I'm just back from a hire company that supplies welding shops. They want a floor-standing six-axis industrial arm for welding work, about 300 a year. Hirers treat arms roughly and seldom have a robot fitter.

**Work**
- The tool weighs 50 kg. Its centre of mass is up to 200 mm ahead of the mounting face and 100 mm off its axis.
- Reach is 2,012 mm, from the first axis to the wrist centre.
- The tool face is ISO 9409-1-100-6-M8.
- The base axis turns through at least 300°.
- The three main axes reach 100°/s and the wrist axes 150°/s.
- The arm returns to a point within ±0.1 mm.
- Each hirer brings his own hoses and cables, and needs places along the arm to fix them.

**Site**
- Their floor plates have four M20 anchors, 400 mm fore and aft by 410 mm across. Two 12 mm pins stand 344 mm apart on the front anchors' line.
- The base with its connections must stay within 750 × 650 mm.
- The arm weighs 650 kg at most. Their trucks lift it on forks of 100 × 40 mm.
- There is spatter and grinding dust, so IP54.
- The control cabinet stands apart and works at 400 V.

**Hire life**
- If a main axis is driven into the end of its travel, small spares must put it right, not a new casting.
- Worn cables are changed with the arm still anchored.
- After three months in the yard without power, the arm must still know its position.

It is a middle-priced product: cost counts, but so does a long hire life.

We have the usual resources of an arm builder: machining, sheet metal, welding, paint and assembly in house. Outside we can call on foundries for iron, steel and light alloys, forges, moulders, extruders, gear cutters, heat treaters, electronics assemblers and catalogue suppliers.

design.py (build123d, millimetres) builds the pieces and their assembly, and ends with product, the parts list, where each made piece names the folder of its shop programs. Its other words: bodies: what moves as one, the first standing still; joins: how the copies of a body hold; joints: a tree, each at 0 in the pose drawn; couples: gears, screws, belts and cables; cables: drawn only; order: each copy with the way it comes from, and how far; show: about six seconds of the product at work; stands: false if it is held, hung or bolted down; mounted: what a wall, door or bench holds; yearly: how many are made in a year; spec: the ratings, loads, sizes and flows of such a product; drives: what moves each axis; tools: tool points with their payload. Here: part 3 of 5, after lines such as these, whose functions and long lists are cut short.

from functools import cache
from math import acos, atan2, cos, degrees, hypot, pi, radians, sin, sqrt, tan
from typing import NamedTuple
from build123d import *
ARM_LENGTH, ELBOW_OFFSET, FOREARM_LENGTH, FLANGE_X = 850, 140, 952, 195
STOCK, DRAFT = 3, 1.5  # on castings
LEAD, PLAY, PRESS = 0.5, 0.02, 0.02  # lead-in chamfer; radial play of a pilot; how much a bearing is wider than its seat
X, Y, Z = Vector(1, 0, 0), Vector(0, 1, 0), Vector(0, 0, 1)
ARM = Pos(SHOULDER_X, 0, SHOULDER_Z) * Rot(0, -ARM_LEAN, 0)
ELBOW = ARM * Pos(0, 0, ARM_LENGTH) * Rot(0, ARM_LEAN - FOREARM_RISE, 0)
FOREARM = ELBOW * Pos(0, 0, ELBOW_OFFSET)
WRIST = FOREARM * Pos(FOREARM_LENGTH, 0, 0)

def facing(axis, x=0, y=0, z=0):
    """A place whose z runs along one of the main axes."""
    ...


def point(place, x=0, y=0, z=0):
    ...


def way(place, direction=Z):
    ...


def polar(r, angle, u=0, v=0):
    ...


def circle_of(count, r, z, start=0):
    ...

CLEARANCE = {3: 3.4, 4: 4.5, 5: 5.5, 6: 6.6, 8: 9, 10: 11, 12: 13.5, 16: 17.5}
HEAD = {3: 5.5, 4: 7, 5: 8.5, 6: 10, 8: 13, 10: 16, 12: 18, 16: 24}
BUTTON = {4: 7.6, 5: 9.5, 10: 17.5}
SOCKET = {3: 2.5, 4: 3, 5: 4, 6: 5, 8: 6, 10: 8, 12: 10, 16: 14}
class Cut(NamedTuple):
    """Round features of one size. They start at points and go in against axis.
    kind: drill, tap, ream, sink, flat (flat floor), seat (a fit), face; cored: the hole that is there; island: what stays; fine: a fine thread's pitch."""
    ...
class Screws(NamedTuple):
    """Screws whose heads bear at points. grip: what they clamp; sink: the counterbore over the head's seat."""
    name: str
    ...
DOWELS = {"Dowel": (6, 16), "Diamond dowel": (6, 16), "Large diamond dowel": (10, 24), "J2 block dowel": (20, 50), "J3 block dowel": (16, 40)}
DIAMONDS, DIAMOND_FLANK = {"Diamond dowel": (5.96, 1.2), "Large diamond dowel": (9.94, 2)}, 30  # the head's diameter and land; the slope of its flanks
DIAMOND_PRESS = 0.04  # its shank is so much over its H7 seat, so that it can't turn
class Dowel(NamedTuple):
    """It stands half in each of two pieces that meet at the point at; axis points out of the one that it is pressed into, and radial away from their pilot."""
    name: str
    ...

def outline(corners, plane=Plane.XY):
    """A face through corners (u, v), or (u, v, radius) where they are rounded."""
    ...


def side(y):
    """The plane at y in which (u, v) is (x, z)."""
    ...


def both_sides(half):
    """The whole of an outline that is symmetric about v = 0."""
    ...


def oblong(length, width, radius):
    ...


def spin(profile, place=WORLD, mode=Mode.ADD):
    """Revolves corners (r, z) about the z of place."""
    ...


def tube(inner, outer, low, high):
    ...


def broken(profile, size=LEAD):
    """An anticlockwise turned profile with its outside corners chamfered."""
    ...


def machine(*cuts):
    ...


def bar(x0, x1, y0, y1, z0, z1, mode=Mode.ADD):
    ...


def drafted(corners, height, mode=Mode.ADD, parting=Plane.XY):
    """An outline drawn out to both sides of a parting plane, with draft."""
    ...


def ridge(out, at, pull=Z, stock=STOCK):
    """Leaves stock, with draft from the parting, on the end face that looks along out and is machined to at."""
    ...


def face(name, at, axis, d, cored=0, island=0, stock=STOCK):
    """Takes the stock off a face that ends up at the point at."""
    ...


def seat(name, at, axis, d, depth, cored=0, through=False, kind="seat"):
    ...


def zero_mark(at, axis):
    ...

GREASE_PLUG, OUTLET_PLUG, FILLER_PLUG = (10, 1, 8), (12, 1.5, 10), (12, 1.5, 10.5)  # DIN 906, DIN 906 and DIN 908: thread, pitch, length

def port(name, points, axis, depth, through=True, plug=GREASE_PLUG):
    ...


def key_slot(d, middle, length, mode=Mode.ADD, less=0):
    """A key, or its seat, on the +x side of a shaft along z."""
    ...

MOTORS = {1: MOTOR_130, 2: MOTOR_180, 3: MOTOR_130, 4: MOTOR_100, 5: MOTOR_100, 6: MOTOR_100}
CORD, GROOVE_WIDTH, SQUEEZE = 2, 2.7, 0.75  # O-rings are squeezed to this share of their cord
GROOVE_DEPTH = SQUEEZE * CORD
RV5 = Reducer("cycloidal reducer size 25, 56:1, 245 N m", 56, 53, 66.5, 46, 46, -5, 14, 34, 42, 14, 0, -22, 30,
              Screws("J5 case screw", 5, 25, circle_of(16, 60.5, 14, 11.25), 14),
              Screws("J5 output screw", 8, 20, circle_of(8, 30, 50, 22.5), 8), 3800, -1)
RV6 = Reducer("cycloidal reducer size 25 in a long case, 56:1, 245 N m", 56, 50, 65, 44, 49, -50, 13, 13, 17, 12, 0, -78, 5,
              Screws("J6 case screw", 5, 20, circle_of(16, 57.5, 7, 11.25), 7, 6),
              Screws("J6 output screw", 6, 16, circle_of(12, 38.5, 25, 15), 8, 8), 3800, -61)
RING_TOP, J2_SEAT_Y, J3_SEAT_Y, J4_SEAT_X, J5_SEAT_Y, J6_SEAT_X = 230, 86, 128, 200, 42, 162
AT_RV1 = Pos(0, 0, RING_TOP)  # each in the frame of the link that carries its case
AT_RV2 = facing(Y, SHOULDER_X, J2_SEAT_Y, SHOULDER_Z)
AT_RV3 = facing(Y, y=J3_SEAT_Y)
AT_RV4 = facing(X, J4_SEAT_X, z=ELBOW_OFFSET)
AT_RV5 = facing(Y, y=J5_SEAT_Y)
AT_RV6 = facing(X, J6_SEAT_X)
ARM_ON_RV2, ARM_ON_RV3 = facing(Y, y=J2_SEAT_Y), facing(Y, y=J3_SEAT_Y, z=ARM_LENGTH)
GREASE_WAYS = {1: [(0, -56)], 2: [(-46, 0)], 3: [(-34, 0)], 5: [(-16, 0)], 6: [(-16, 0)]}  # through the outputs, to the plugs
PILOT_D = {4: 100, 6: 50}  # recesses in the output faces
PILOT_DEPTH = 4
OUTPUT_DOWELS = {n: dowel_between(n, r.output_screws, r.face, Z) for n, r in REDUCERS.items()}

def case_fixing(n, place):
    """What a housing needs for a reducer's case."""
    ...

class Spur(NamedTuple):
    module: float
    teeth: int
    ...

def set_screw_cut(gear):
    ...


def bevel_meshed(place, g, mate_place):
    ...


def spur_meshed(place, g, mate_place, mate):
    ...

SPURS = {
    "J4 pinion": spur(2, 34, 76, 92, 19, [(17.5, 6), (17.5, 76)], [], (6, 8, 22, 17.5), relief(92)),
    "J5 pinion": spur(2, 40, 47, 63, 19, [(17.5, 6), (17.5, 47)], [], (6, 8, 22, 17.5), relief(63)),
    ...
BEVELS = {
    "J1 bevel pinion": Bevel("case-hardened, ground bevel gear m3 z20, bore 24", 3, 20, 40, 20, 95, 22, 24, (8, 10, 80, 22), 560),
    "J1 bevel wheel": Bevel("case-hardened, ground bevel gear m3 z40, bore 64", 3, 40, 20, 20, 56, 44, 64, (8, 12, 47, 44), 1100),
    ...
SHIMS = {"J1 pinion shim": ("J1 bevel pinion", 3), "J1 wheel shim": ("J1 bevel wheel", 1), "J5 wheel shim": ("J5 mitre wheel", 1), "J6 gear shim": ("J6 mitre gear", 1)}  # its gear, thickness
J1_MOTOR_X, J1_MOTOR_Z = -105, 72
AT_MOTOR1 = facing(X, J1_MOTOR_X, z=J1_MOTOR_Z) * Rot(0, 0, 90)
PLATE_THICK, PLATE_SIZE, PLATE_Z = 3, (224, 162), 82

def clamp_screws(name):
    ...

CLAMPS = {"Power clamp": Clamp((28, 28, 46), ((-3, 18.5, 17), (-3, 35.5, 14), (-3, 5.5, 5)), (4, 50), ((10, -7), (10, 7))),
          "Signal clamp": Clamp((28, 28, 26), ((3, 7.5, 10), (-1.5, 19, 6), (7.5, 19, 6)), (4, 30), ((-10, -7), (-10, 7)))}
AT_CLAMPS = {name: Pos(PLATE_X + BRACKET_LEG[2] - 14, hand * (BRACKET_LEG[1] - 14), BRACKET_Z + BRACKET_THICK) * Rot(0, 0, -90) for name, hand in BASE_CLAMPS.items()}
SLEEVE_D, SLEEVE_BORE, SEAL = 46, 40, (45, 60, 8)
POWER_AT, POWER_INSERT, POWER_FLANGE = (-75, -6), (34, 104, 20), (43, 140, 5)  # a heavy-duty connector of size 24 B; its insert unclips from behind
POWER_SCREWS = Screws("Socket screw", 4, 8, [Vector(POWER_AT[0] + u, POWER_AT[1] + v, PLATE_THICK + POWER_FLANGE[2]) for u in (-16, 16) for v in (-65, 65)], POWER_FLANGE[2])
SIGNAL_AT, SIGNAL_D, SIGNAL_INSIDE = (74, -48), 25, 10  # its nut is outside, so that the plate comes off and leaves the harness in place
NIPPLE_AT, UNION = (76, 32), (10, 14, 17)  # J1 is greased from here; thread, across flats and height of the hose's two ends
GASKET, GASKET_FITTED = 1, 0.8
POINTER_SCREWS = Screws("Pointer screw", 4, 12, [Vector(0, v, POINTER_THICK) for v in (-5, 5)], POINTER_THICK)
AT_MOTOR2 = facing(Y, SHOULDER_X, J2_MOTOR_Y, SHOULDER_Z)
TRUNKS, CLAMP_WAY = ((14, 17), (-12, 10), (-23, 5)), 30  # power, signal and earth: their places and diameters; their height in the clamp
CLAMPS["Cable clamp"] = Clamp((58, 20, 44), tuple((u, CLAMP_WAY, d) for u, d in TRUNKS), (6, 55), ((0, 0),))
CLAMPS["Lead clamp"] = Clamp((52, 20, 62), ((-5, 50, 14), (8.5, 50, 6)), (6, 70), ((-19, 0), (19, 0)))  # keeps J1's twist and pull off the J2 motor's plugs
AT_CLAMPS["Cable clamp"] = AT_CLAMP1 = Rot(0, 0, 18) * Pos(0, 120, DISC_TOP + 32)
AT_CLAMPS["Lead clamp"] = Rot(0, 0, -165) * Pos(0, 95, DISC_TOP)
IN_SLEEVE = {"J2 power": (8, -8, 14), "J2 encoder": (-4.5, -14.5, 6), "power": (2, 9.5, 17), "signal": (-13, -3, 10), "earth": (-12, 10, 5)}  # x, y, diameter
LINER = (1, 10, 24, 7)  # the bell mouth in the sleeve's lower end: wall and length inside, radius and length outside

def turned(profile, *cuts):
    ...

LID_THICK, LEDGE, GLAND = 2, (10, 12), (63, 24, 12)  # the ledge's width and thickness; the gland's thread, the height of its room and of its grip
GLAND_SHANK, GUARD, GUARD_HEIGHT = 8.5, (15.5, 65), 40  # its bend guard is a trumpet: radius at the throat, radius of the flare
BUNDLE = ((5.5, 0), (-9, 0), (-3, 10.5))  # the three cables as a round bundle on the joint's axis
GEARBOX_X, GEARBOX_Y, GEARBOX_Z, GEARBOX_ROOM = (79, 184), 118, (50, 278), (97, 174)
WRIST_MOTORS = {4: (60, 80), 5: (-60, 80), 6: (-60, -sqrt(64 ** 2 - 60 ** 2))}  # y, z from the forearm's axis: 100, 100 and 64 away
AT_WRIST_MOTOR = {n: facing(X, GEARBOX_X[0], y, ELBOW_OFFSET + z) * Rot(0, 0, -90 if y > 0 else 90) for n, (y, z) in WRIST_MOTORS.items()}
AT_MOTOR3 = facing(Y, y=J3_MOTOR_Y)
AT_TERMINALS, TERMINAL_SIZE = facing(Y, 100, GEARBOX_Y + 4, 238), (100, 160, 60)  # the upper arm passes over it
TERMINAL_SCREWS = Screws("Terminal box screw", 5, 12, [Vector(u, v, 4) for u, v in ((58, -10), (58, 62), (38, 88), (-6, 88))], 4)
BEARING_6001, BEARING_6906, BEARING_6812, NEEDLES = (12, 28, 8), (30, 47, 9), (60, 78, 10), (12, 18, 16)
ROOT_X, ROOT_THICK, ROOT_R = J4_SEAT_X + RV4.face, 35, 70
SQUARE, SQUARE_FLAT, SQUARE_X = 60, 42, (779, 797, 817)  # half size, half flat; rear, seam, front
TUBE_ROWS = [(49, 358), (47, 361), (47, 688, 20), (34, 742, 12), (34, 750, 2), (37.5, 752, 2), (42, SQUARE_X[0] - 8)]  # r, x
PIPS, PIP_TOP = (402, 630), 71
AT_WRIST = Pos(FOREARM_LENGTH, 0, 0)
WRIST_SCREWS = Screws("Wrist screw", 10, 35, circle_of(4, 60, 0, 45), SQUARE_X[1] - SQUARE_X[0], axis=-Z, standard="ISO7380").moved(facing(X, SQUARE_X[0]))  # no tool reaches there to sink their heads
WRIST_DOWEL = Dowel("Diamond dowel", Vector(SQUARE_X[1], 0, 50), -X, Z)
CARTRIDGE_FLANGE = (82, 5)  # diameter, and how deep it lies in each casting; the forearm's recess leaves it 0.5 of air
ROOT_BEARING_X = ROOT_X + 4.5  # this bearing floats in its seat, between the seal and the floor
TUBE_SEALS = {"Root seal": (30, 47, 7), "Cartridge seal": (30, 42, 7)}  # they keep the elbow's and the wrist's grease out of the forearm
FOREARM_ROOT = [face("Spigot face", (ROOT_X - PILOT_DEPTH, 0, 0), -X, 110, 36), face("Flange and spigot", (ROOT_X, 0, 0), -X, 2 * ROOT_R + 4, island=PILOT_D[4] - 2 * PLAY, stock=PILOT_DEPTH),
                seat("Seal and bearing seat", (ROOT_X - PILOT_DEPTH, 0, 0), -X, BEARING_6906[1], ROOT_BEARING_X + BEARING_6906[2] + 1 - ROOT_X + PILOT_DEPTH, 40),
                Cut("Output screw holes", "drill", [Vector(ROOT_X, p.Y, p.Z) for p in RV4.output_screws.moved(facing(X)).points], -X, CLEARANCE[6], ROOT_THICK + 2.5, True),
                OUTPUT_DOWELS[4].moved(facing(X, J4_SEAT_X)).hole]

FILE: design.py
FOREARM_END = [face("Wrist face", (SQUARE_X[1], 0, 0), X, 152, 52), seat("Cartridge pilot", (SQUARE_X[1], 0, 0), X, CARTRIDGE_FLANGE[0], CARTRIDGE_FLANGE[1] + 0.5, 52),
               Cut("Wrist screw holes", "drill", [p + X * WRIST_SCREWS.grip for p in WRIST_SCREWS.points], X, CLEARANCE[10], WRIST_SCREWS.grip + 2.5, True), WRIST_DOWEL.hole]
FOREARM_TOP = [Cut("Bracket threads", "tap", [Vector(x, 0, PIP_TOP) for x in PIPS], Z, 8, 9)]
BACK_FACES = [(ROOT_X + ROOT_THICK, 1, 53), (SQUARE_X[0], -1, 45)]  # screw seats behind the flanges: x, which way they look, inner radius


def square_flange(x0, x1):
    """The wrist's square flange, with draft from x0 and x1 at the parting."""
    with BuildPart() as p:
        half = [(SQUARE + 0.5, 0), (SQUARE - 0.5, SQUARE_FLAT, 5), (SQUARE_FLAT, SQUARE, 5), (-SQUARE_FLAT, SQUARE, 5), (0.5 - SQUARE, SQUARE_FLAT, 5), (-SQUARE - 0.5, 0)]
        extrude(outline(both_sides(half), Plane.YZ.offset(x0 - 10)), x1 - x0 + 20, dir=X)
        drafted([(x0, -70), (x1, -70), (x1, 70), (x0, 70)], SQUARE + 1, Mode.INTERSECT)
    return p.part


@cache
def forearm_skin():
    front = ROOT_X + ROOT_THICK
    with BuildPart() as p:
        spin([(0, ROOT_X - PILOT_DEPTH - STOCK), (53, ROOT_X - PILOT_DEPTH - STOCK), (54, ROOT_X - 3.3), (ROOT_R, ROOT_X - 2), (ROOT_R, front + 1.6), (49, front + 3.3, 3),
              *TUBE_ROWS, (47, SQUARE_X[0] - 1), (0, SQUARE_X[0] + 1)], facing(X))
        ridge(-X, (ROOT_X - PILOT_DEPTH, 0, 0))
        add(square_flange(SQUARE_X[0] - STOCK, SQUARE_X[1] + STOCK - 0.1))
        for x in PIPS:
            spin([(0, 36), (12, 36), (10, PIP_TOP, 1.5), (0, PIP_TOP)], Pos(x, 0, 0))
    return p.part


@cache
def forearm_core():
    with BuildPart() as p:  # the neck is thicker than the tube, which is fed through it
        spin([(0, ROOT_X - 46), (20, ROOT_X - 45), (20, ROOT_X + 26), (40, ROOT_X + 48, 10), (39, 680, 50), (23, 734, 20), (23, 758, 8), (26, 768, 8), (26, SQUARE_X[1] + 45), (0, SQUARE_X[1] + 46)], facing(X))
    return p.part


@cache
def make_forearm():
    with BuildPart() as p:
        add(forearm_skin())
        add(forearm_core(), mode=Mode.SUBTRACT)
        for x, looks, inner in BACK_FACES:
            spin(tube(inner, 85, *sorted((x, x + looks * 4))), facing(X), Mode.SUBTRACT)
        machine(*FOREARM_ROOT, *FOREARM_END, *FOREARM_TOP)
    return p.part


# ---------------------------------------------------------------- wrist: origin where J4, J5 and J6 meet
WRIST_REAR = SQUARE_X[1] - FOREARM_LENGTH
NECK_R, HEAD_R, HEAD_Y, BODY_FLANGE_R, BODY_FLANGE_Y = 38, 46, -40, 72, 26
CROSS_SEAT_Y, CROSS_D, CARTRIDGE_D, CROSS_X = -60, 36, 56, 72
# A lip seal shuts the wrist's grease in at J5. It runs on a hardened ring, which is shrunk on the journal and is the support bearing's shoulder.
TILT_SEAL, SEAL_RING_WIDTH, SEAL_FACE_Y = (65, 80, 8), 9.8, HEAD_Y - 1
SUPPORT_Y = HEAD_Y - SEAL_RING_WIDTH - BEARING_6812[2]
SEAL_RING_PROFILE = broken(tube(BEARING_6812[0] / 2, TILT_SEAL[0] / 2, 0, SEAL_RING_WIDTH))
MARK_LUG_Y = -55
MITRE_BACK, TUBE_MITRE_BACK = BEVELS["J6 mitre gear"].back, BEVELS["J5 mitre pinion"].back
AT_CROSS = [facing(-Y, x) for x in (0, CROSS_X)]
CROSS_SCREWS = Screws("Cartridge screw", 4, 12, circle_of(4, 24, 6 - CROSS_SEAT_Y, 45), 6, standard="ISO7380")
AT_CARTRIDGE_SEAT = facing(-X, WRIST_REAR + CARTRIDGE_FLANGE[1])
INPUT_SCREWS = Screws("Input cartridge screw", 4, 16, circle_of(4, 35.5, 5.5, 45), 5.5, 2 * CARTRIDGE_FLANGE[1] - 5.5)  # from the flange's seat
INPUT_O_RING = CARTRIDGE_D + 1
INPUT_THREADS = INPUT_SCREWS.moved(AT_CARTRIDGE_SEAT).tapped
BODY_REAR = [face("Forearm face", (WRIST_REAR, 0, 0), -X, 152, 50), seat("Cartridge pilot", (WRIST_REAR, 0, 0), -X, *CARTRIDGE_FLANGE, 50),
             seat("O-ring recess", AT_CARTRIDGE_SEAT.position, -X, INPUT_O_RING + 2.4 * CORD, GROOVE_DEPTH, 50, kind="flat"),
             seat("Cartridge seat", point(AT_CARTRIDGE_SEAT, z=-GROOVE_DEPTH), -X, CARTRIDGE_D, 100 - GROOVE_DEPTH, 50, True),
             WRIST_SCREWS.moved(AT_WRIST.inverse()).tapped_through(22), WRIST_DOWEL.moved(AT_WRIST.inverse()).seat]
BODY_FAR = [face("Reducer face", AT_RV5.position, Y, 2 * BODY_FLANGE_R + 4, 60), seat("Reducer register", AT_RV5.position, Y, 2 * RV5.body, 1 - RV5.low, 60), *case_fixing(5, AT_RV5)]
BODY_NEAR = [face("Cartridge face", (0, CROSS_SEAT_Y, 0), -Y, 72, 30), face("Bearing journal", (0, HEAD_Y, 0), -Y, 100, island=BEARING_6812[0] + PRESS, stock=HEAD_Y - CROSS_SEAT_Y),
             seat("Cross cartridge seat", (0, CROSS_SEAT_Y, 0), -Y, CROSS_D, 35, 30, True), CROSS_SCREWS.moved(AT_CROSS[0]).tapped, zero_mark((-66, MARK_LUG_Y, 0), -Y)]
WRIST_GREASE = port("Grease inlet thread", [(0, -5, HEAD_R)], Z, 16)


@cache
def wrist_body_skin():
    front = SQUARE_X[2] - FOREARM_LENGTH
    with BuildPart() as p:
        spin([(0, front - 2), (52, front - 2), (51, front + 1), (NECK_R, front + 9, 14), (NECK_R, -10), (0, -10)], facing(X))
        spin([(0, CROSS_SEAT_Y - STOCK), (32.5, CROSS_SEAT_Y - STOCK), (33, HEAD_Y - STOCK), (HEAD_R, HEAD_Y - STOCK + 0.7, 2), (HEAD_R, BODY_FLANGE_Y - 1.5, 5), (BODY_FLANGE_R, BODY_FLANGE_Y, 2),
              (BODY_FLANGE_R, J5_SEAT_Y + STOCK), (0, J5_SEAT_Y + STOCK)], facing(Y))
        ridge(Y, AT_RV5.position)
        ridge(-Y, (0, CROSS_SEAT_Y, 0))
        add(square_flange(WRIST_REAR - STOCK + 0.1, front + 1))
        drafted([(-82, -30), (-82, MARK_LUG_Y, 2), (-63, MARK_LUG_Y, 2), (-63, -30)], 9)  # carries J5's zero mark, which faces one on the oval's rim
        extrude(outline(both_sides([(MARK_LUG_Y + 6, 0), (MARK_LUG_Y + 7, 9), (-24, 28.5), (-20, 0)]), Plane.YZ.offset(-72.5)), 3.5, both=True, taper=0)  # its rib
    return p.part


@cache
def wrist_body_core():
    with BuildPart() as p:
        spin([(0, WRIST_REAR - 36), (25, WRIST_REAR - 35), (25, -125), (29, -118), (29, -80), (25, -73), (25, -56), (29, -52), (29, -5), (0, -5)], facing(X))
        spin([(0, CROSS_SEAT_Y - 26), (15, CROSS_SEAT_Y - 25), (15, -30), (31, -30, 4), (31, J5_SEAT_Y + 30), (0, J5_SEAT_Y + 31)], facing(Y))
    return p.part


@cache
def make_wrist_body():
    with BuildPart() as p:
        add(wrist_body_skin())
        add(wrist_body_core(), mode=Mode.SUBTRACT)
        machine(*BODY_REAR, *BODY_FAR, *BODY_NEAR, WRIST_GREASE, INPUT_THREADS)
    return p.part


@cache
def make_seal_ring():
    return turned(SEAL_RING_PROFILE)


OVAL_R, OVAL_INNER_Y, OVAL_Y, COVER_THICK, POCKET_R = 50, -49, -85, 8, 38.5
BLOCK_X, BLOCK_HALF, BARREL_R, MITRE_ROOM = (88, 142), 62, 63, 37
CHEEK_R, CHEEK_Y, CHEEK_END, CHEEK_HALF, CHEEK_ROOM = 76, (46, 92), 112, 54, 68.5
AT_COVER = facing(-Y, y=OVAL_Y - GASKET_FITTED)
COVER_POINTS = [polar(44, a + 90) for a in (0, 60, 120, 180)] + [polar(44, a - 90, CROSS_X) for a in (0, 60, 120, 180)]
COVER_SCREWS = Screws("Cover screw", 4, 16, [Vector(u, v, COVER_THICK) for u, v in COVER_POINTS], COVER_THICK + GASKET_FITTED, standard="ISO10642")
COVER_THREADS = Cut("Clip threads", "tap", [Vector(u, v, COVER_THICK) for u in (0, CROSS_X) for v in (-22, 22)], Z, 4, 4)
COVER_PEG_HOLES = Cut("Clip peg holes", "drill", [Vector(u, 0, COVER_THICK) for u in (0, CROSS_X)], Z, 7, 4)
CHEEK_SCREWS = Screws("Cheek screw", 8, 35, [Vector(100, CHEEK_Y[1] - 9, z) for z in (-42, -18, 18, 42)], CHEEK_Y[1] - 9 - BLOCK_HALF, 9, Y)
CHEEK_DOWEL = Dowel("Dowel", Vector(100, BLOCK_HALF, 0), Y)
AT_POINTER6 = Plane((BLOCK_X[1] - 3, -BARREL_R - 4, 0), x_dir=X, z_dir=-Y).location
TILT_NEAR = [face("Cover face", (CROSS_X / 2, OVAL_Y, 0), -Y, 180), seat("Cross cartridge seat", (CROSS_X, CROSS_SEAT_Y, 0), -Y, CROSS_D, 78),
             seat("Journal opening", (0, CROSS_SEAT_Y, 0), -Y, 74, SEAL_FACE_Y + STOCK - CROSS_SEAT_Y, through=True, kind="flat"),
             seat("Support bearing bore", (0, OVAL_Y, 0), -Y, BEARING_6812[1], SEAL_FACE_Y - TILT_SEAL[2] + 1 - OVAL_Y, 74),
             CROSS_SCREWS.moved(AT_CROSS[1]).tapped, COVER_SCREWS.moved(AT_COVER).tapped, POINTER_SCREWS.moved(AT_POINTER6).tapped]
TILT_FAR = [face("Cheek face", (115, BLOCK_HALF, 0), Y, 140), face("Seal boss", (0, SEAL_FACE_Y, 0), Y, 2 * HEAD_R + 3, 74), seat("Seal seat", (0, SEAL_FACE_Y, 0), Y, *TILT_SEAL[1:], 74),
            CHEEK_SCREWS.tapped, CHEEK_DOWEL.seat]
TILT_FRONT = [face("Reducer face", AT_RV6.position, X, 2 * BARREL_R + 4, 2 * (RV6.body - STOCK)), seat("Reducer register", AT_RV6.position, X, 2 * RV6.body, 1 - RV6.low, 0),
              seat("Mitre room", (J6_SEAT_X + RV6.low - 1, 0, 0), X, MITRE_ROOM, J6_SEAT_X + RV6.low - 1 - CROSS_X, kind="flat"), *case_fixing(6, AT_RV6)]
J6_GREASE = port("Grease inlet thread", [(100, 0, BLOCK_HALF)], Z, 12, False)  # to the mitres, and on through the reducer
OVAL_GREASE = [port("Grease plug thread", [(CROSS_X / 2, (OVAL_Y + CROSS_SEAT_Y) / 2, hand * OVAL_R)], hand * Z, OVAL_R - POCKET_R) for hand in (1, -1)]  # on both sides of the mesh
TILT_JIG = [J6_GREASE, Cut("Grease way", "drill", J6_GREASE.points, Z, 6, BLOCK_HALF - MITRE_ROOM / 2 + 1, True), *OVAL_GREASE, zero_mark((-OVAL_R, MARK_LUG_Y, 0), -X)]


def oval(r, plane=Plane.XY):
    with BuildSketch() as flat:
        with Locations((CROSS_X / 2, 0)):
            SlotCenterToCenter(CROSS_X, 2 * r)
    return plane * flat.sketch


@cache
def tilt_skin():
    x0, x1 = BLOCK_X
    with BuildPart() as p:
        extrude(oval(OVAL_R, side(OVAL_Y - 5)), 50, dir=Y)
        extrude(outline([(OVAL_Y - 2.5, 0), (OVAL_Y - 1.5, 52), (OVAL_INNER_Y - 0.5, 52), (OVAL_INNER_Y + 0.5, 0), (OVAL_INNER_Y - 0.5, -52), (OVAL_Y - 1.5, -52)], Plane.YZ), 200, both=True, mode=Mode.INTERSECT)
        with BuildPart(mode=Mode.PRIVATE) as block:
            drafted([(x0 - 0.8, -70), (x1 + 0.8, -70), (x1 + 0.8, 70), (x0 - 0.8, 70)], BLOCK_HALF + 1)
            half = [(BLOCK_HALF + 2.5, 0), (BLOCK_HALF + 1.3, BLOCK_HALF, 3), (-40, BLOCK_HALF, 6), (-BLOCK_HALF + 0.5, 38, 6), (-BLOCK_HALF - 0.5, 0)]
            extrude(outline(both_sides(half), Plane.YZ), 200, dir=X, mode=Mode.INTERSECT)
        add(block.part)
        spin([(0, x1 - 4), (BARREL_R, x1 - 4), (BARREL_R, J6_SEAT_X + STOCK), (0, J6_SEAT_X + STOCK)], facing(X))
        ridge(X, AT_RV6.position)
        spin([(0, OVAL_INNER_Y - 1), (30, OVAL_INNER_Y - 1), (24, OVAL_INNER_Y + 5), (24, 21.5, 5), (0, 22)], facing(Y, CROSS_X))
        with BuildPart(mode=Mode.PRIVATE) as boss:  # takes the seal
            spin(tube(0, HEAD_R, OVAL_INNER_Y - 2, SEAL_FACE_Y + STOCK), facing(Y))
            bar(0, CROSS_X, OVAL_INNER_Y - 2, SEAL_FACE_Y + STOCK, -20, 20)
            ridge(Y, (0, SEAL_FACE_Y, 0))
        add(boss.part)
        spin([(0, CROSS_X), (23.5, CROSS_X), (23.5, x0 + 4), (0, x0 + 4)], facing(X))
        drafted([(x1 - 18, -55), (x1 - 18, AT_POINTER6.position.Y - 0.3), (J6_SEAT_X - 2, AT_POINTER6.position.Y - 0.3), (J6_SEAT_X - 2, -55)], 11)
    return p.part


@cache
def tilt_core():
    with BuildPart() as p:
        spin([(0, J6_SEAT_X + RV6.low + 2), (RV6.body - STOCK, J6_SEAT_X + RV6.low + 2, 4), (RV6.body - STOCK, J6_SEAT_X + 60), (0, J6_SEAT_X + 61.5)], facing(X))
    return p.part


@cache
def make_tilt_housing():
    with BuildPart() as p:
        add(tilt_skin())
        add(tilt_core(), mode=Mode.SUBTRACT)
        extrude(oval(POCKET_R, side(CROSS_SEAT_Y)), 30, dir=-Y, mode=Mode.SUBTRACT)
        bar(BLOCK_X[1] - 19, J6_SEAT_X, AT_POINTER6.position.Y - 1, AT_POINTER6.position.Y, -12, 12, Mode.SUBTRACT)
        machine(*TILT_NEAR, *TILT_FAR, *TILT_FRONT, *TILT_JIG)
    return p.part


CHEEK_INSIDE = [seat("Reducer room", (0, CHEEK_Y[0], 0), -Y, 2 * CHEEK_ROOM, J5_SEAT_Y + RV5.face - 3 - CHEEK_Y[0], kind="flat"), seat("Carrier pilot", (0, J5_SEAT_Y + RV5.face - 3, 0), -Y, 2 * RV5.bore, 3),
                CHEEK_DOWEL.hole, OUTPUT_DOWELS[5].moved(AT_RV5).hole._replace(depth=RV5.output_screws.grip, through=True)]
J5_OUTLET = port("Grease outlet thread", [(u, CHEEK_Y[1], -v) for u, v in GREASE_WAYS[5]], Y, RV5.output_screws.grip)
CHEEK_OUTSIDE = [RV5.output_screws.moved(AT_RV5).holes, CHEEK_SCREWS.seats, CHEEK_SCREWS.holes, J5_OUTLET]


def cheek_outline(plane=Plane.XY):
    with BuildSketch() as flat:
        Circle(CHEEK_R)
        add(outline(both_sides([(CHEEK_END, CHEEK_HALF, 6), (0, CHEEK_HALF)])))
        fillet(flat.vertices().filter_by_position(Axis.X, 30, 60), 20)
    return plane * flat.sketch


@cache
def make_cheek():
    with BuildPart() as p:
        extrude(cheek_outline(side(BLOCK_HALF)), CHEEK_Y[1] - BLOCK_HALF, dir=Y)
        chamfer(p.faces().sort_by(Axis.Y)[-1].edges(), 2)
        spin(tube(0, CHEEK_R, CHEEK_Y[0], BLOCK_HALF), facing(Y))
        machine(*CHEEK_INSIDE, *CHEEK_OUTSIDE)
    return p.part


COVER_CUTS = [COVER_SCREWS.seats, COVER_SCREWS.holes._replace(depth=COVER_THICK), COVER_THREADS, COVER_PEG_HOLES]


@cache
def make_oval_cover():
    with BuildPart() as p:
        extrude(oval(OVAL_R), COVER_THICK)
        chamfer(p.faces().sort_by(Axis.Z)[-1].edges(), 1)
        machine(*COVER_CUTS)
    return p.part


@cache
def make_cover_gasket():
    with BuildPart() as p:
        with BuildSketch():
            add(oval(OVAL_R))
            add(oval(POCKET_R), mode=Mode.SUBTRACT)
            with Locations(*COVER_POINTS):
                Circle(CLEARANCE[4] / 2, mode=Mode.SUBTRACT)
        extrude(amount=GASKET)
    return p.part


# Tool flange, ISO 9409-1-100-6-M8; z counts from the J6 reducer's seat.
TOOL_FACE = FLANGE_X - J6_SEAT_X

FLANGE_PROFILE = broken([(0, RV6.face - PILOT_DEPTH), (PILOT_D[6] / 2 - PLAY, RV6.face - PILOT_DEPTH), (PILOT_D[6] / 2 - PLAY, RV6.face), (56, RV6.face), (56, RV6.face + 5), (62.5, RV6.face + 5),
                         (62.5, TOOL_FACE), (31.5, TOOL_FACE), (31.5, TOOL_FACE - 6), (0, TOOL_FACE - 6)])
FLANGE_CUTS = [RV6.output_screws.seats, RV6.output_screws.holes, Cut("Tool threads", "tap", circle_of(6, 50, TOOL_FACE), Z, 8, TOOL_FACE - RV6.face, True),
               Cut("Tool dowel hole", "ream", circle_of(1, 50, TOOL_FACE, 90), Z, 8, 8)]
J6_OUTLET = port("Grease outlet thread", [(u, v, TOOL_FACE - 6) for u, v in GREASE_WAYS[6]], Z, TOOL_FACE - 6 - RV6.face + PILOT_DEPTH)
FLANGE_JIG = [zero_mark((-62.5, 0, TOOL_FACE - 3), -X), OUTPUT_DOWELS[6].hole, J6_OUTLET]


@cache
def make_tool_flange():
    return turned(FLANGE_PROFILE, *FLANGE_CUTS, *FLANGE_JIG)


# ---------------------------------------------------------------- wrist drive shafts and their cartridges.
# The J6 mitre gear's thrust, 183 N at most, passes its shim and a ball thrust bearing into the J5 pinion's web. That pinion backs on the cartridge's front bearing, which is so the datum of both pairs.
# The tube butts on the web, and the collar is locked behind the cartridge before the shims are picked. The bronze washer at the elbow carries nothing, and only limits the shaft's end float.
THRUST_BEARING, THRUST_RACE = (12, 26, 9), 2.75
THRUST_PARTS = ("shaft washer", "cage", "housing washer")
THRUST_WASHER, END_FLOAT, COLLAR = (12.1, 24, 1.5), 0.05, (30, 45, 16)
THRUST_Z = MITRE_BACK + SHIMS["J6 gear shim"][1]  # back from the wrist's centre
J6_WHEEL_X = GEARBOX_ROOM[0]
TUBE_X = (J6_WHEEL_X + 28 + THRUST_WASHER[2] + END_FLOAT, FOREARM_LENGTH - BEVELS["J5 mitre pinion"].web[2])
SHAFT_X = (J6_WHEEL_X - BEARING_6001[2], FOREARM_LENGTH - 12)
J5_WHEEL_X, J4_WHEEL_X = 127, 156
TUBE_LENGTH, SHAFT_LENGTH, CROSS_LENGTH, CROSS_START = TUBE_X[1] - TUBE_X[0], SHAFT_X[1] - SHAFT_X[0], 67, 12
SLIP = 0.005  # radial play of a shaft in a bearing or a hub
TUBE_KEYS = [(13.5, 20), (TUBE_LENGTH - 9.5, 16)]  # middle, length
SHAFT_KEYS = [(22, 20), (SHAFT_LENGTH - 8, 12)]
CROSS_KEYS = [(8, 12), (CROSS_LENGTH - 7, 12)]
TUBE_STOCK, TUBE_D, TUBE_SEAT, TUBE_BORE = 31, 29.97, 30.01, 17  # the gears and seals run on TUBE_D; only the bearings' seats are k5
# A dry-running bush at half length keeps the drive shaft from whirling under its top speed. Two O-rings centre it in the tube's raw bore.
BUSH, BUSH_O_RING, BUSH_GROOVE, BUSH_RINGS = (12.1, TUBE_BORE - 0.4, 20), (14.5, 1.5), (14.7, 2.15), (4, 16)  # the grooves' diameter, width and places
BUSH_PROFILE = broken(tube(BUSH[0] / 2, BUSH[1] / 2, 0, BUSH[2]))
CARTRIDGE_END = CARTRIDGE_FLANGE[1] - WRIST_REAR
TUBE_BEARINGS = [x - TUBE_X[0] for x in (ROOT_BEARING_X, FOREARM_LENGTH - CARTRIDGE_END, FOREARM_LENGTH - TUBE_MITRE_BACK - BEARING_6906[2])]  # where their seats start
TUBE_JOURNALS = (TUBE_BEARINGS[0] + BEARING_6906[2], TUBE_BEARINGS[1] - COLLAR[2] - 1)  # ground up to here, and from here on
TUBE_STEPS = [(TUBE_D, 0, TUBE_BEARINGS[0]), (TUBE_SEAT, TUBE_BEARINGS[0], TUBE_JOURNALS[0]), (TUBE_STOCK, *TUBE_JOURNALS), (TUBE_D, TUBE_JOURNALS[1], TUBE_BEARINGS[1]),
              *(step for z, end in zip(TUBE_BEARINGS[1:], (TUBE_BEARINGS[2], TUBE_LENGTH)) for step in ((TUBE_SEAT, z, z + BEARING_6906[2]), (TUBE_D, z + BEARING_6906[2], end)))]  # diameter, from, to
NEEDLE_SEAT = NEEDLES[1] - 2 * PRESS
NEEDLE_DEPTHS = (NEEDLES[2] + 0.5, 60)  # of the seats; the front one takes two bearings, which keep the overhung gear in mesh
NEEDLE_PLACES = (0.5, TUBE_LENGTH - NEEDLE_DEPTHS[1], TUBE_LENGTH - NEEDLES[2] - 0.5)
TUBE_MOUTHS = [[(TUBE_BORE / 2, depth), (NEEDLE_SEAT / 2, depth), (NEEDLE_SEAT / 2, 0)] for depth in NEEDLE_DEPTHS]
TUBE_PROFILE = broken([*TUBE_MOUTHS[0], *((d / 2, z) for d, *ends in TUBE_STEPS for z in ends), *((r, TUBE_LENGTH - z) for r, z in reversed(TUBE_MOUTHS[1]))], 0.3)
SHAFT_PROFILE = broken(tube(0, 6, 0, SHAFT_LENGTH), 0.4)
GEAR_SEAT = 6 - CROSS_SEAT_Y
CROSS_SHOULDER = (16, MITRE_BACK + BEARING_6001[2] - CROSS_START, GEAR_SEAT - BEARING_6001[2] - CROSS_START)
CROSS_PROFILE = broken([(0, 0), (6 - SLIP, 0), (6 - SLIP, CROSS_SHOULDER[1]), *((CROSS_SHOULDER[0] / 2, z) for z in CROSS_SHOULDER[1:]), (6 - SLIP, CROSS_SHOULDER[2]), (6 - SLIP, CROSS_LENGTH), (0, CROSS_LENGTH)])
END_WASHER = (5.3, 15, 1.2)
END_SCREW = Screws("Gear end screw", 5, 10, [Z * (GEAR_SEAT + 13.5 + END_WASHER[2])], GEAR_SEAT + 13.5 + END_WASHER[2] - CROSS_START - CROSS_LENGTH, standard="ISO7380")
CROSS_THREAD = END_SCREW.tapped.moved(Pos(0, 0, -CROSS_START))


def cartridge_profile(d, flange_d, start, flange_at, end, seat_d, width, between):
    """A flanged sleeve with a bearing seat in each end; between: the corners of its bore, back from the flange's end."""
    return broken([(seat_d / 2, start), (d / 2 - PLAY, start), (d / 2 - PLAY, flange_at), (flange_d / 2 - PLAY, flange_at), (flange_d / 2 - PLAY, end), (seat_d / 2, end),
                   (seat_d / 2, end - width), (between[0][0], end - width), *between, (seat_d / 2, start + width)])


CARTRIDGE_SEAL_Z = TUBE_MITRE_BACK + BEARING_6906[2] + 1
_, SEAL_SEAT, SEAL_WIDTH = TUBE_SEALS["Cartridge seal"]
INPUT_CARTRIDGE = cartridge_profile(CARTRIDGE_D, CARTRIDGE_FLANGE[0], TUBE_MITRE_BACK, CARTRIDGE_END - 2 * CARTRIDGE_FLANGE[1], CARTRIDGE_END, *BEARING_6906[1:],  # its seats are H7: the outer rings slide in
                                    [(SEAL_SEAT / 2 - 1.5, CARTRIDGE_SEAL_Z + SEAL_WIDTH), (SEAL_SEAT / 2, CARTRIDGE_SEAL_Z + SEAL_WIDTH), (SEAL_SEAT / 2, CARTRIDGE_SEAL_Z - 1)])
CROSS_CARTRIDGE = cartridge_profile(CROSS_D, 64, MITRE_BACK, -CROSS_SEAT_Y, GEAR_SEAT, BEARING_6001[1] - PRESS, BEARING_6001[2], [(BEARING_6001[1] / 2 - 2, MITRE_BACK + BEARING_6001[2])])
INPUT_CUTS = [cut.moved(Pos(0, 0, CARTRIDGE_END - 2 * CARTRIDGE_FLANGE[1])) for cut in (INPUT_SCREWS.seats, INPUT_SCREWS.holes)]


def keyed_shaft(profile, d, keys, *cuts):
    with BuildPart() as p:
        spin(profile)
        for middle, length in keys:
            key_slot(d, middle, length, Mode.SUBTRACT)
        machine(*cuts)
    return p.part


@cache
def make_drive_tube():
    return keyed_shaft(TUBE_PROFILE, 30, TUBE_KEYS)


@cache
def make_drive_shaft():
    return keyed_shaft(SHAFT_PROFILE, 12, SHAFT_KEYS)


@cache
def make_shaft_bush():
    d, width = BUSH_GROOVE
    with BuildPart() as p:
        spin(BUSH_PROFILE)
        for z in BUSH_RINGS:
            spin(tube(d / 2, BUSH[1], z - width / 2, z + width / 2), mode=Mode.SUBTRACT)
    return p.part


@cache
def make_cross_shaft():
    return keyed_shaft(CROSS_PROFILE, 12, CROSS_KEYS, CROSS_THREAD)


@cache
def make_input_cartridge():
    return turned(INPUT_CARTRIDGE, *INPUT_CUTS)


@cache
def make_cross_cartridge():
    return turned(CROSS_CARTRIDGE, CROSS_SCREWS.holes)


# ---------------------------------------------------------------- standard parts.
def hex_socket(across, top, depth):
    with BuildSketch(Plane.XY.offset(top)) as plan:
        RegularPolygon(across / 2, 6, major_radius=False)
    extrude(plan.sketch, -depth, mode=Mode.SUBTRACT)


@cache
def make_screw(standard, d, length):
    r, tip, brim = d / 2, min(0.6, 0.12 * d), BUTTON.get(d, 0) / 2
    head, top, key = {"ISO4762": ([(r, 0), (HEAD[d] / 2, 0), (HEAD[d] / 2, 0.9 * d), (HEAD[d] / 2 - 0.09 * d, d)], d, SOCKET[d]),
                      "ISO7380": ([(r, 0), (brim, 0), (brim, 0.08 * d), (0.905 * brim, 0.22 * d), (0.41 * brim, 0.55 * d)], 0.55 * d, 0.6 * d),
                      "ISO10642": ([(r, -0.62 * d), (1.12 * d, 0)], 0, 0.6 * d),
                      "ISO4026": ([(r, 0)], 0, r)}[standard]
    with BuildPart() as p:
        spin([(0, -length), (r - tip, -length), (r, tip - length), *head, (0, top)])
        hex_socket(key, top, min(0.45 * d, length / 2))
    return p.part


@cache
def make_nut(across, d, height):
    with BuildPart() as p:
        with BuildSketch():
            RegularPolygon(across / 2, 6, major_radius=False)
            Circle(d / 2, mode=Mode.SUBTRACT)
        extrude(amount=height)
    return p.part


@cache
def make_ring(bore, outside, width):
    return turned(tube(bore / 2, outside / 2, 0, width))


@cache
def make_dowel(d, length):
    return turned(broken(tube(0, d / 2, 0, length), 0.1 * d))


@cache
def make_diamond_dowel(name):
    """Its round shank ends just under the face that it is pressed into; its lands look along y."""
    (d, length), (head, land) = DOWELS[name], DIAMONDS[name]
    shank, neck, tip = (d + DIAMOND_PRESS) / 2, length / 2 - LEAD, sqrt(head ** 2 - land ** 2) / 2
    across = lambda y: land / 2 + (tip - y) * tan(radians(DIAMOND_FLANK))
    with BuildPart() as p:
        spin(broken([(0, 0), (shank, 0), (shank, neck), (head / 2, neck), (head / 2, length), (0, length)], 0.1 * d))
        with BuildSketch(Plane.XY.offset(neck)):
            with PolarLocations(0, 2):
                Polygon(*both_sides([(across(0), 0), (across(d / 2), d / 2), (d, d / 2)]), align=None)
        extrude(amount=length - neck, dir=Z, mode=Mode.SUBTRACT)
    return p.part


@cache
def make_bearing_ring(bearing, outer):
    bore, outside, width = bearing
    split = round(bore + 0.32 * (outside - bore), 1) / 2
    return turned(broken(tube(split + 0.01, outside / 2, 0, width), 0.3) if outer else tube(bore / 2, split, 0, width))


@cache
def make_thrust_bearing(part):
    """The shaft washer (0), the cage with its balls (1) or the housing washer (2)."""
    bore, outside, width = THRUST_BEARING
    steps = (0, THRUST_RACE, width - THRUST_RACE, width)
    return turned(broken(tube((bore + (0, 0.1, 1)[part]) / 2, (outside - 0.5 * (part < 2)) / 2, *steps[part:part + 2]), 0.3))


@cache
def make_o_ring(bore, cord=CORD):
    with BuildPart() as p:
        Torus((bore + cord) / 2, cord / 2)
    return p.part


@cache
def make_grommet():
    """Split; it plugs the sleeve, and the cables are free to twist in it."""
    r = SLEEVE_BORE / 2
    with BuildPart() as p:
        spin([(0, -10), (r - 0.5, -10), (r + 0.4, -8), (r + 0.4, 0), (r + 4, 0), (r + 4, 2, 1), (0, 2)])
        for x, y, d in IN_SLEEVE.values():
            with Locations((x, y)):
                Cylinder(d / 2 + 0.2, 30, mode=Mode.SUBTRACT)
    return p.part


@cache
def make_sleeve_liner():
    r, (wall, inside, flare, outside) = SLEEVE_BORE / 2, LINER
    return turned([(r - wall, inside), (r - wall, -outside, flare - r), (flare + 1, -outside), (flare + 1, 0), (r + PRESS, 0), (r + PRESS, inside - 1), (r - 0.5, inside)])


def bend_guard(z, outer, height):
    """Stands on z, in the part that is being built."""
    throat, flare = GUARD
    on_flare = lambda rise: (throat + flare - sqrt(flare ** 2 - rise ** 2), z + rise)
    with BuildSketch(Plane.XZ, mode=Mode.PRIVATE) as section:
        with BuildLine():
            ThreePointArc(on_flare(0), on_flare(height / 2), on_flare(height))
            Polyline(on_flare(height), (on_flare(height)[0] + 3, z + height), (outer, z), on_flare(0))
        make_face()
    revolve(section.sketch, Axis.Z)


@cache
def make_gland():
    """Split; its collar lies on z = 0."""
    d, room, grip = GLAND
    with BuildPart() as p:
        spin([(d / 2 - 3, -GLAND_SHANK), (d / 2, -GLAND_SHANK), (d / 2, 0), (d / 2 + 4, 0), (d / 2 + 4, 6), (d / 2 + 1, 6), (d / 2 + 1, room + grip, 3), (0, room + grip), (0, room), (d / 2 - 3, room)])
        bend_guard(room + grip, d / 2 - 8, GUARD_HEIGHT)
        for at, (_, cable_d) in zip(BUNDLE, TRUNKS):
            with Locations((*at, room + grip / 2)):
                Cylinder(cable_d / 2, grip, mode=Mode.SUBTRACT)
    return p.part


@cache
def make_filler_plug():
    """With the sealing ring under its collar."""
    d, _, length = FILLER_PLUG
    with BuildPart() as p:
        spin(broken([(0, -length), (d / 2, -length), (d / 2, 0), (d / 2 + 2.5, 0), (d / 2 + 2.5, 4.5), (0, 4.5)]))
        hex_socket(6, 4.5, 7)
    return p.part


@cache
def make_union(nipple):
    """Push-in end for the grease hose; its thread points to -z, and may end in a grease nipple."""
    d, across, height = UNION
    tip = [(1, -19), (2.2, -19), (3.25, -16.5), (2.4, -14), (2.4, -12), (3.5, -10)] if nipple else [(2.5, -10)]
    with BuildPart() as p:
        add(make_nut(across, d, 5))
        spin([*tip, (d / 2, -10), (d / 2, 0), (6.5, 0), (6.5, height), (tip[0][0], height)])
    return p.part


@cache
def make_shaft_seal(shaft, outside, width):
    return turned([(outside / 2 - 2, 0), (outside / 2, 0), (outside / 2, width), (shaft / 2 - 0.2, width), (shaft / 2 - 0.2, 2), (shaft / 2 + 1.5, 2), (shaft / 2 + 1.5, width - 2), (outside / 2 - 2, width - 2)])


@cache
def make_key(d, length):
    with BuildPart() as p:
        key_slot(d, 0, length, less=PLAY)
    return p.part


COLLAR_GRIP = Spur(0, 0, 0, 0, COLLAR[0], [], (6, 8, 8.5, COLLAR[1] / 2))


@cache
def make_collar():
    bore, outside, width = COLLAR
    return turned([(bore / 2, 0), (bore / 2 + 2.5, 0), (bore / 2 + 2.5, 1), (outside / 2, 1), (outside / 2, width), (bore / 2, width)], set_screw_cut(COLLAR_GRIP))


@cache
def make_cable_clamp(name):
    (length, width, height), ways = CLAMPS[name][:2]
    with BuildPart() as p:
        with BuildSketch(side(0)):
            add(outline([(-length / 2, 0), (length / 2, 0), (length / 2, height, 1), (-length / 2, height, 1)]))
            for u, v, d in ways:
                with Locations((u, v)):
                    Circle(d / 2, mode=Mode.SUBTRACT)
        extrude(amount=width / 2, both=True)
        machine(clamp_screws(name).holes.moved(AT_CLAMPS[name].inverse()))
    return p.part


@cache
def make_signal_socket():
    """Bulkhead socket with its keyed shell; its flange lies behind the plate, on z = 0."""
    r = SIGNAL_D / 2
    with BuildPart() as p:
        spin([(0, -SIGNAL_INSIDE), (r, -SIGNAL_INSIDE), (r, -4), (r + 4, -4), (r + 4, 0), (r, 0), (r, 24), (r - 2, 24), (r - 2, 8), (0, 8)])
        bar(r - 4, r - 1, -1.5, 1.5, 8, 23)
        with PolarLocations(r / 2, 8), Locations((0, 0, 13)):
            Cylinder(1, 10)
    return p.part


@cache
def make_power_socket():
    """Its housing, with the pegs for the plug's levers, and its insert of six modules; in the plate's coordinates."""
    (width, length, thick), (across, along, inside) = POWER_FLANGE, POWER_INSERT
    at = Pos(*POWER_AT, PLATE_THICK)
    with BuildPart() as p:
        extrude(at * outline(oblong(width, length, 3)), thick, dir=Z)
        extrude(at * outline(oblong(width, along + 14, 5)), 28, dir=Z)
        extrude(at * outline(oblong(across, along, 1)), PLATE_THICK + inside, dir=-Z)
        extrude(at * Pos(0, 0, 28) * outline(oblong(across + 2, along + 6, 2)), 16, dir=-Z, mode=Mode.SUBTRACT)
        with Locations(at * Pos(0, 0, 18)), GridLocations(12, 16, 2, 6):
            Cylinder(2, 12)
        with Locations(at * Pos(0, 0, 9)), GridLocations(width, 70, 2, 2):
            Cylinder(2.5, 6, rotation=(0, 90, 0))
        machine(POWER_SCREWS.holes)
    return p.part


# The terminal box comes wired. A partition parts the 400 V leads' half from the encoders', and the trunks plug into a keyed socket on its lid.
LEAD_GLANDS = {(3, 0): (-40, 15, 12), (4, 0): (2, 15, 8), (5, 0): (-40, 45, 8), (6, 0): (2, 45, 8),  # axis and plug: place in the rear wall, and the lead's diameter
               (3, 1): (58, 15, 6), (4, 1): (32, 15, 6), (5, 1): (32, 45, 6), (6, 1): (58, 45, 6)}
GLAND_SIZES = {5: (15, 19), 6: (15, 19), 8: (19, 22), 12: (24, 25)}  # M12, M12, M16 and M20: across flats, height
AT_LEAD_GLANDS = {lead: facing(-X, -TERMINAL_SIZE[0] / 2, v, h) for lead, (v, h, _) in LEAD_GLANDS.items()}
AT_EARTH_GLAND = facing(Y, 16, TERMINAL_SIZE[1] / 2, 30)
AT_TRUNK_SOCKET = Pos(-26, -20, TERMINAL_SIZE[2])
TRUNK_FLANGE, TRUNK_SOCKET, TRUNK_INSERT, HOOD_TOP, HOOD_GLAND = (43, 113, 5), (43, 94, 29), (34, 78, 14), 80, (46, 100, 24)  # a heavy-duty connector of size 16 B; its M40 gland: across flats, top, guard
TRUNK_PEGS = [Pos(0, v, 16) * Rot(0, 90, 0) for v in (-28, 28)]


@cache
def make_lead_gland(d):
    across, height = GLAND_SIZES[d]
    with BuildPart() as p:
        spin([(0, 0), (across / 2 - 1, 0), (across / 2 - 1, height, 3), (0, height)])
        for z, thick in ((0, 3), (height - 12, 7)):
            add(Pos(0, 0, z) * make_nut(across, d, thick))
    return p.part


@cache
def make_terminal_box():
    length, width, height = TERMINAL_SIZE
    with BuildPart() as p:
        extrude(outline(oblong(length, width, 6)), height, dir=Z)
        fillet(p.faces().sort_by(Axis.Z)[-1].edges(), 2)
        with BuildSketch():
            for u, v, _ in TERMINAL_SCREWS.points:
                ahead = u > length / 2
                with Locations((u - 6 * ahead, v - 6 * (not ahead))):
                    SlotCenterToCenter(12, 14, rotation=0 if ahead else 90)
        extrude(amount=TERMINAL_SCREWS.grip)
        add([at * make_lead_gland(LEAD_GLANDS[lead][2]) for lead, at in AT_LEAD_GLANDS.items()] + [AT_EARTH_GLAND * make_lead_gland(TRUNKS[2][1])])
        for across, along, top in (TRUNK_FLANGE, TRUNK_SOCKET):
            extrude(AT_TRUNK_SOCKET * outline(oblong(across, along, 4)), top, dir=Z)
        extrude(AT_TRUNK_SOCKET * Pos(0, 0, TRUNK_SOCKET[2]) * outline(oblong(TRUNK_INSERT[0] + 0.4, TRUNK_INSERT[1] + 0.4, 2)), TRUNK_INSERT[2] + 1, dir=-Z, mode=Mode.SUBTRACT)
        with Locations(*[AT_TRUNK_SOCKET * at for at in TRUNK_PEGS]):
            Cylinder(2.5, TRUNK_SOCKET[0] + 6)
        machine(TERMINAL_SCREWS.holes)
    return p.part


@cache
def make_trunk_plug():
    """Its hood, with the two levers that lock it on the socket's pegs, and its gland with a bend guard; in the socket's coordinates."""
    (across, along, low), (hexagon, top, guard) = TRUNK_SOCKET, HOOD_GLAND
    with BuildPart() as p:
        extrude(outline(oblong(across, along, 4), Plane.XY.offset(low)), HOOD_TOP - low, dir=Z)
        fillet(p.faces().sort_by(Axis.Z)[-1].edges(), 2)
        extrude(outline(oblong(*TRUNK_INSERT[:2], 2), Plane.XY.offset(low)), TRUNK_INSERT[2], dir=-Z)
        spin(tube(0, hexagon / 2 - 2, HOOD_TOP - 3, top))
        add(Pos(0, 0, HOOD_TOP + 6) * make_nut(hexagon, 2 * GUARD[0], 10))
        bend_guard(top, hexagon / 2 - 2, guard)
        for at in TRUNK_PEGS:
            v = at.position.Y
            bar(-across / 2 - 2.5, across / 2 + 2.5, v - 6, v + 6, low + 8, low + 20)
            for hand in (-1, 1):
                bar(hand * (across / 2 + 0.5), hand * (across / 2 + 2.5), v - 6, v + 6, at.position.Z - 6, low + 8)
        with Locations(*TRUNK_PEGS):
            Cylinder(2.5, across + 6, mode=Mode.SUBTRACT)
    return p.part


# ---------------------------------------------------------------- where the shafts stand, so that their teeth mesh and their keys line up
def keyed(place, to):
    return Plane(place.position, x_dir=way(to, X), z_dir=way(place)).location


MITRE = BEVELS["J6 mitre gear"]
AT_REDUCER = {1: AT_RV1, 2: AT_RV2, 3: ELBOW * AT_RV3, 4: ELBOW * AT_RV4, 5: WRIST * AT_RV5, 6: WRIST * AT_RV6}
AT_OUTPUT = {**AT_REDUCER, 2: ARM * ARM_ON_RV2, 3: ARM * ARM_ON_RV3}
AT_MOTOR = {1: AT_MOTOR1, 2: AT_MOTOR2, 3: ELBOW * AT_MOTOR3, **{n: ELBOW * at for n, at in AT_WRIST_MOTOR.items()}}
AT_PLUGS = {n: [AT_MOTOR[n] * at for at in m.plugs(n in (5, 6))] for n, m in MOTORS.items()}
AT = {"J1 bevel wheel-1": Pos(0, 0, J1_MOTOR_Z), "J4 wheel-1": FOREARM * facing(X, J4_WHEEL_X), "J5 mitre wheel-1": WRIST * facing(Y), "J6 mitre gear-1": WRIST * facing(X, CROSS_X)}
AT["J1 bevel pinion-1"] = bevel_meshed(facing(-X, z=J1_MOTOR_Z), BEVELS["J1 bevel pinion"], AT["J1 bevel wheel-1"])
AT["J5 mitre pinion-1"] = bevel_meshed(WRIST * facing(-X), BEVELS["J5 mitre pinion"], AT["J5 mitre wheel-1"])
AT["J5 wheel-1"] = keyed(FOREARM * facing(X, J5_WHEEL_X), AT["J5 mitre pinion-1"])
AT["J6 mitre gear-2"] = bevel_meshed(WRIST * AT_CROSS[1], MITRE, AT["J6 mitre gear-1"])
AT["Transfer gear-1"] = AT["J6 mitre gear-2"] * Pos(0, 0, GEAR_SEAT)
AT["Transfer gear-2"] = spur_meshed(WRIST * AT_CROSS[0] * Pos(0, 0, GEAR_SEAT), SPURS["Transfer gear"], AT["Transfer gear-1"], SPURS["Transfer gear"])
AT["J6 mitre gear-3"] = AT["Transfer gear-2"] * Pos(0, 0, -GEAR_SEAT)
AT["J6 mitre gear-4"] = bevel_meshed(WRIST * facing(-X), MITRE, AT["J6 mitre gear-3"])
AT["J6 wheel-1"] = keyed(FOREARM * facing(X, J6_WHEEL_X), AT["J6 mitre gear-4"])
for n in WRIST_MOTORS:
    AT[f"J{n} pinion-1"] = spur_meshed(AT_MOTOR[n], SPURS[f"J{n} pinion"], AT[f"J{n} wheel-1"], SPURS[f"J{n} wheel"])
AT_ROTOR = {**AT_MOTOR, 1: keyed(AT_MOTOR1, AT["J1 bevel pinion-1"]), **{n: AT[f"J{n} pinion-1"] for n in WRIST_MOTORS}}
AT_TUBE, AT_SHAFT = keyed(FOREARM * facing(X, TUBE_X[0]), AT["J5 wheel-1"]), keyed(FOREARM * facing(X, SHAFT_X[0]), AT["J6 wheel-1"])
AT_CROSS_SHAFTS = [AT["J6 mitre gear-2"], AT["J6 mitre gear-3"]]  # front, rear
AT_CARTRIDGES = [WRIST * at for at in reversed(AT_CROSS)]
AT_INPUT = WRIST * facing(-X)
AT_COLLAR, AT_THRUST = AT_INPUT * Pos(0, 0, CARTRIDGE_END), AT_INPUT * Pos(0, 0, THRUST_Z)
AT_6001 = [at * Pos(0, 0, z) for at in AT_CARTRIDGES for z in (MITRE_BACK, GEAR_SEAT - BEARING_6001[2])] + [FOREARM * facing(X, SHAFT_X[0])]
AT_6906 = [AT_INPUT * Pos(0, 0, z) for z in (TUBE_MITRE_BACK, CARTRIDGE_END - BEARING_6906[2])] + [FOREARM * facing(X, ROOT_BEARING_X)]
AT_6812 = WRIST * facing(Y, y=SUPPORT_Y)
AT_CAGE = AT_TUBE * Pos(0, 0, FOREARM_LENGTH - TUBE_X[0] - THRUST_Z - THRUST_BEARING[2] / 2)
GRIPS = {**BEVELS, **SPURS, "Shaft collar": COLLAR_GRIP}
AT["Shaft collar-1"] = AT_COLLAR
AT_BUSH = AT_TUBE * Pos(0, 0, (TUBE_LENGTH - BUSH[2]) / 2)
SET_SCREWS = {}  # size: the pieces that carry such a screw
for copy in AT:
    if GRIPS[copy[:-2]].set_screw:
        SET_SCREWS.setdefault(GRIPS[copy[:-2]].set_screw[:2], []).append(copy)
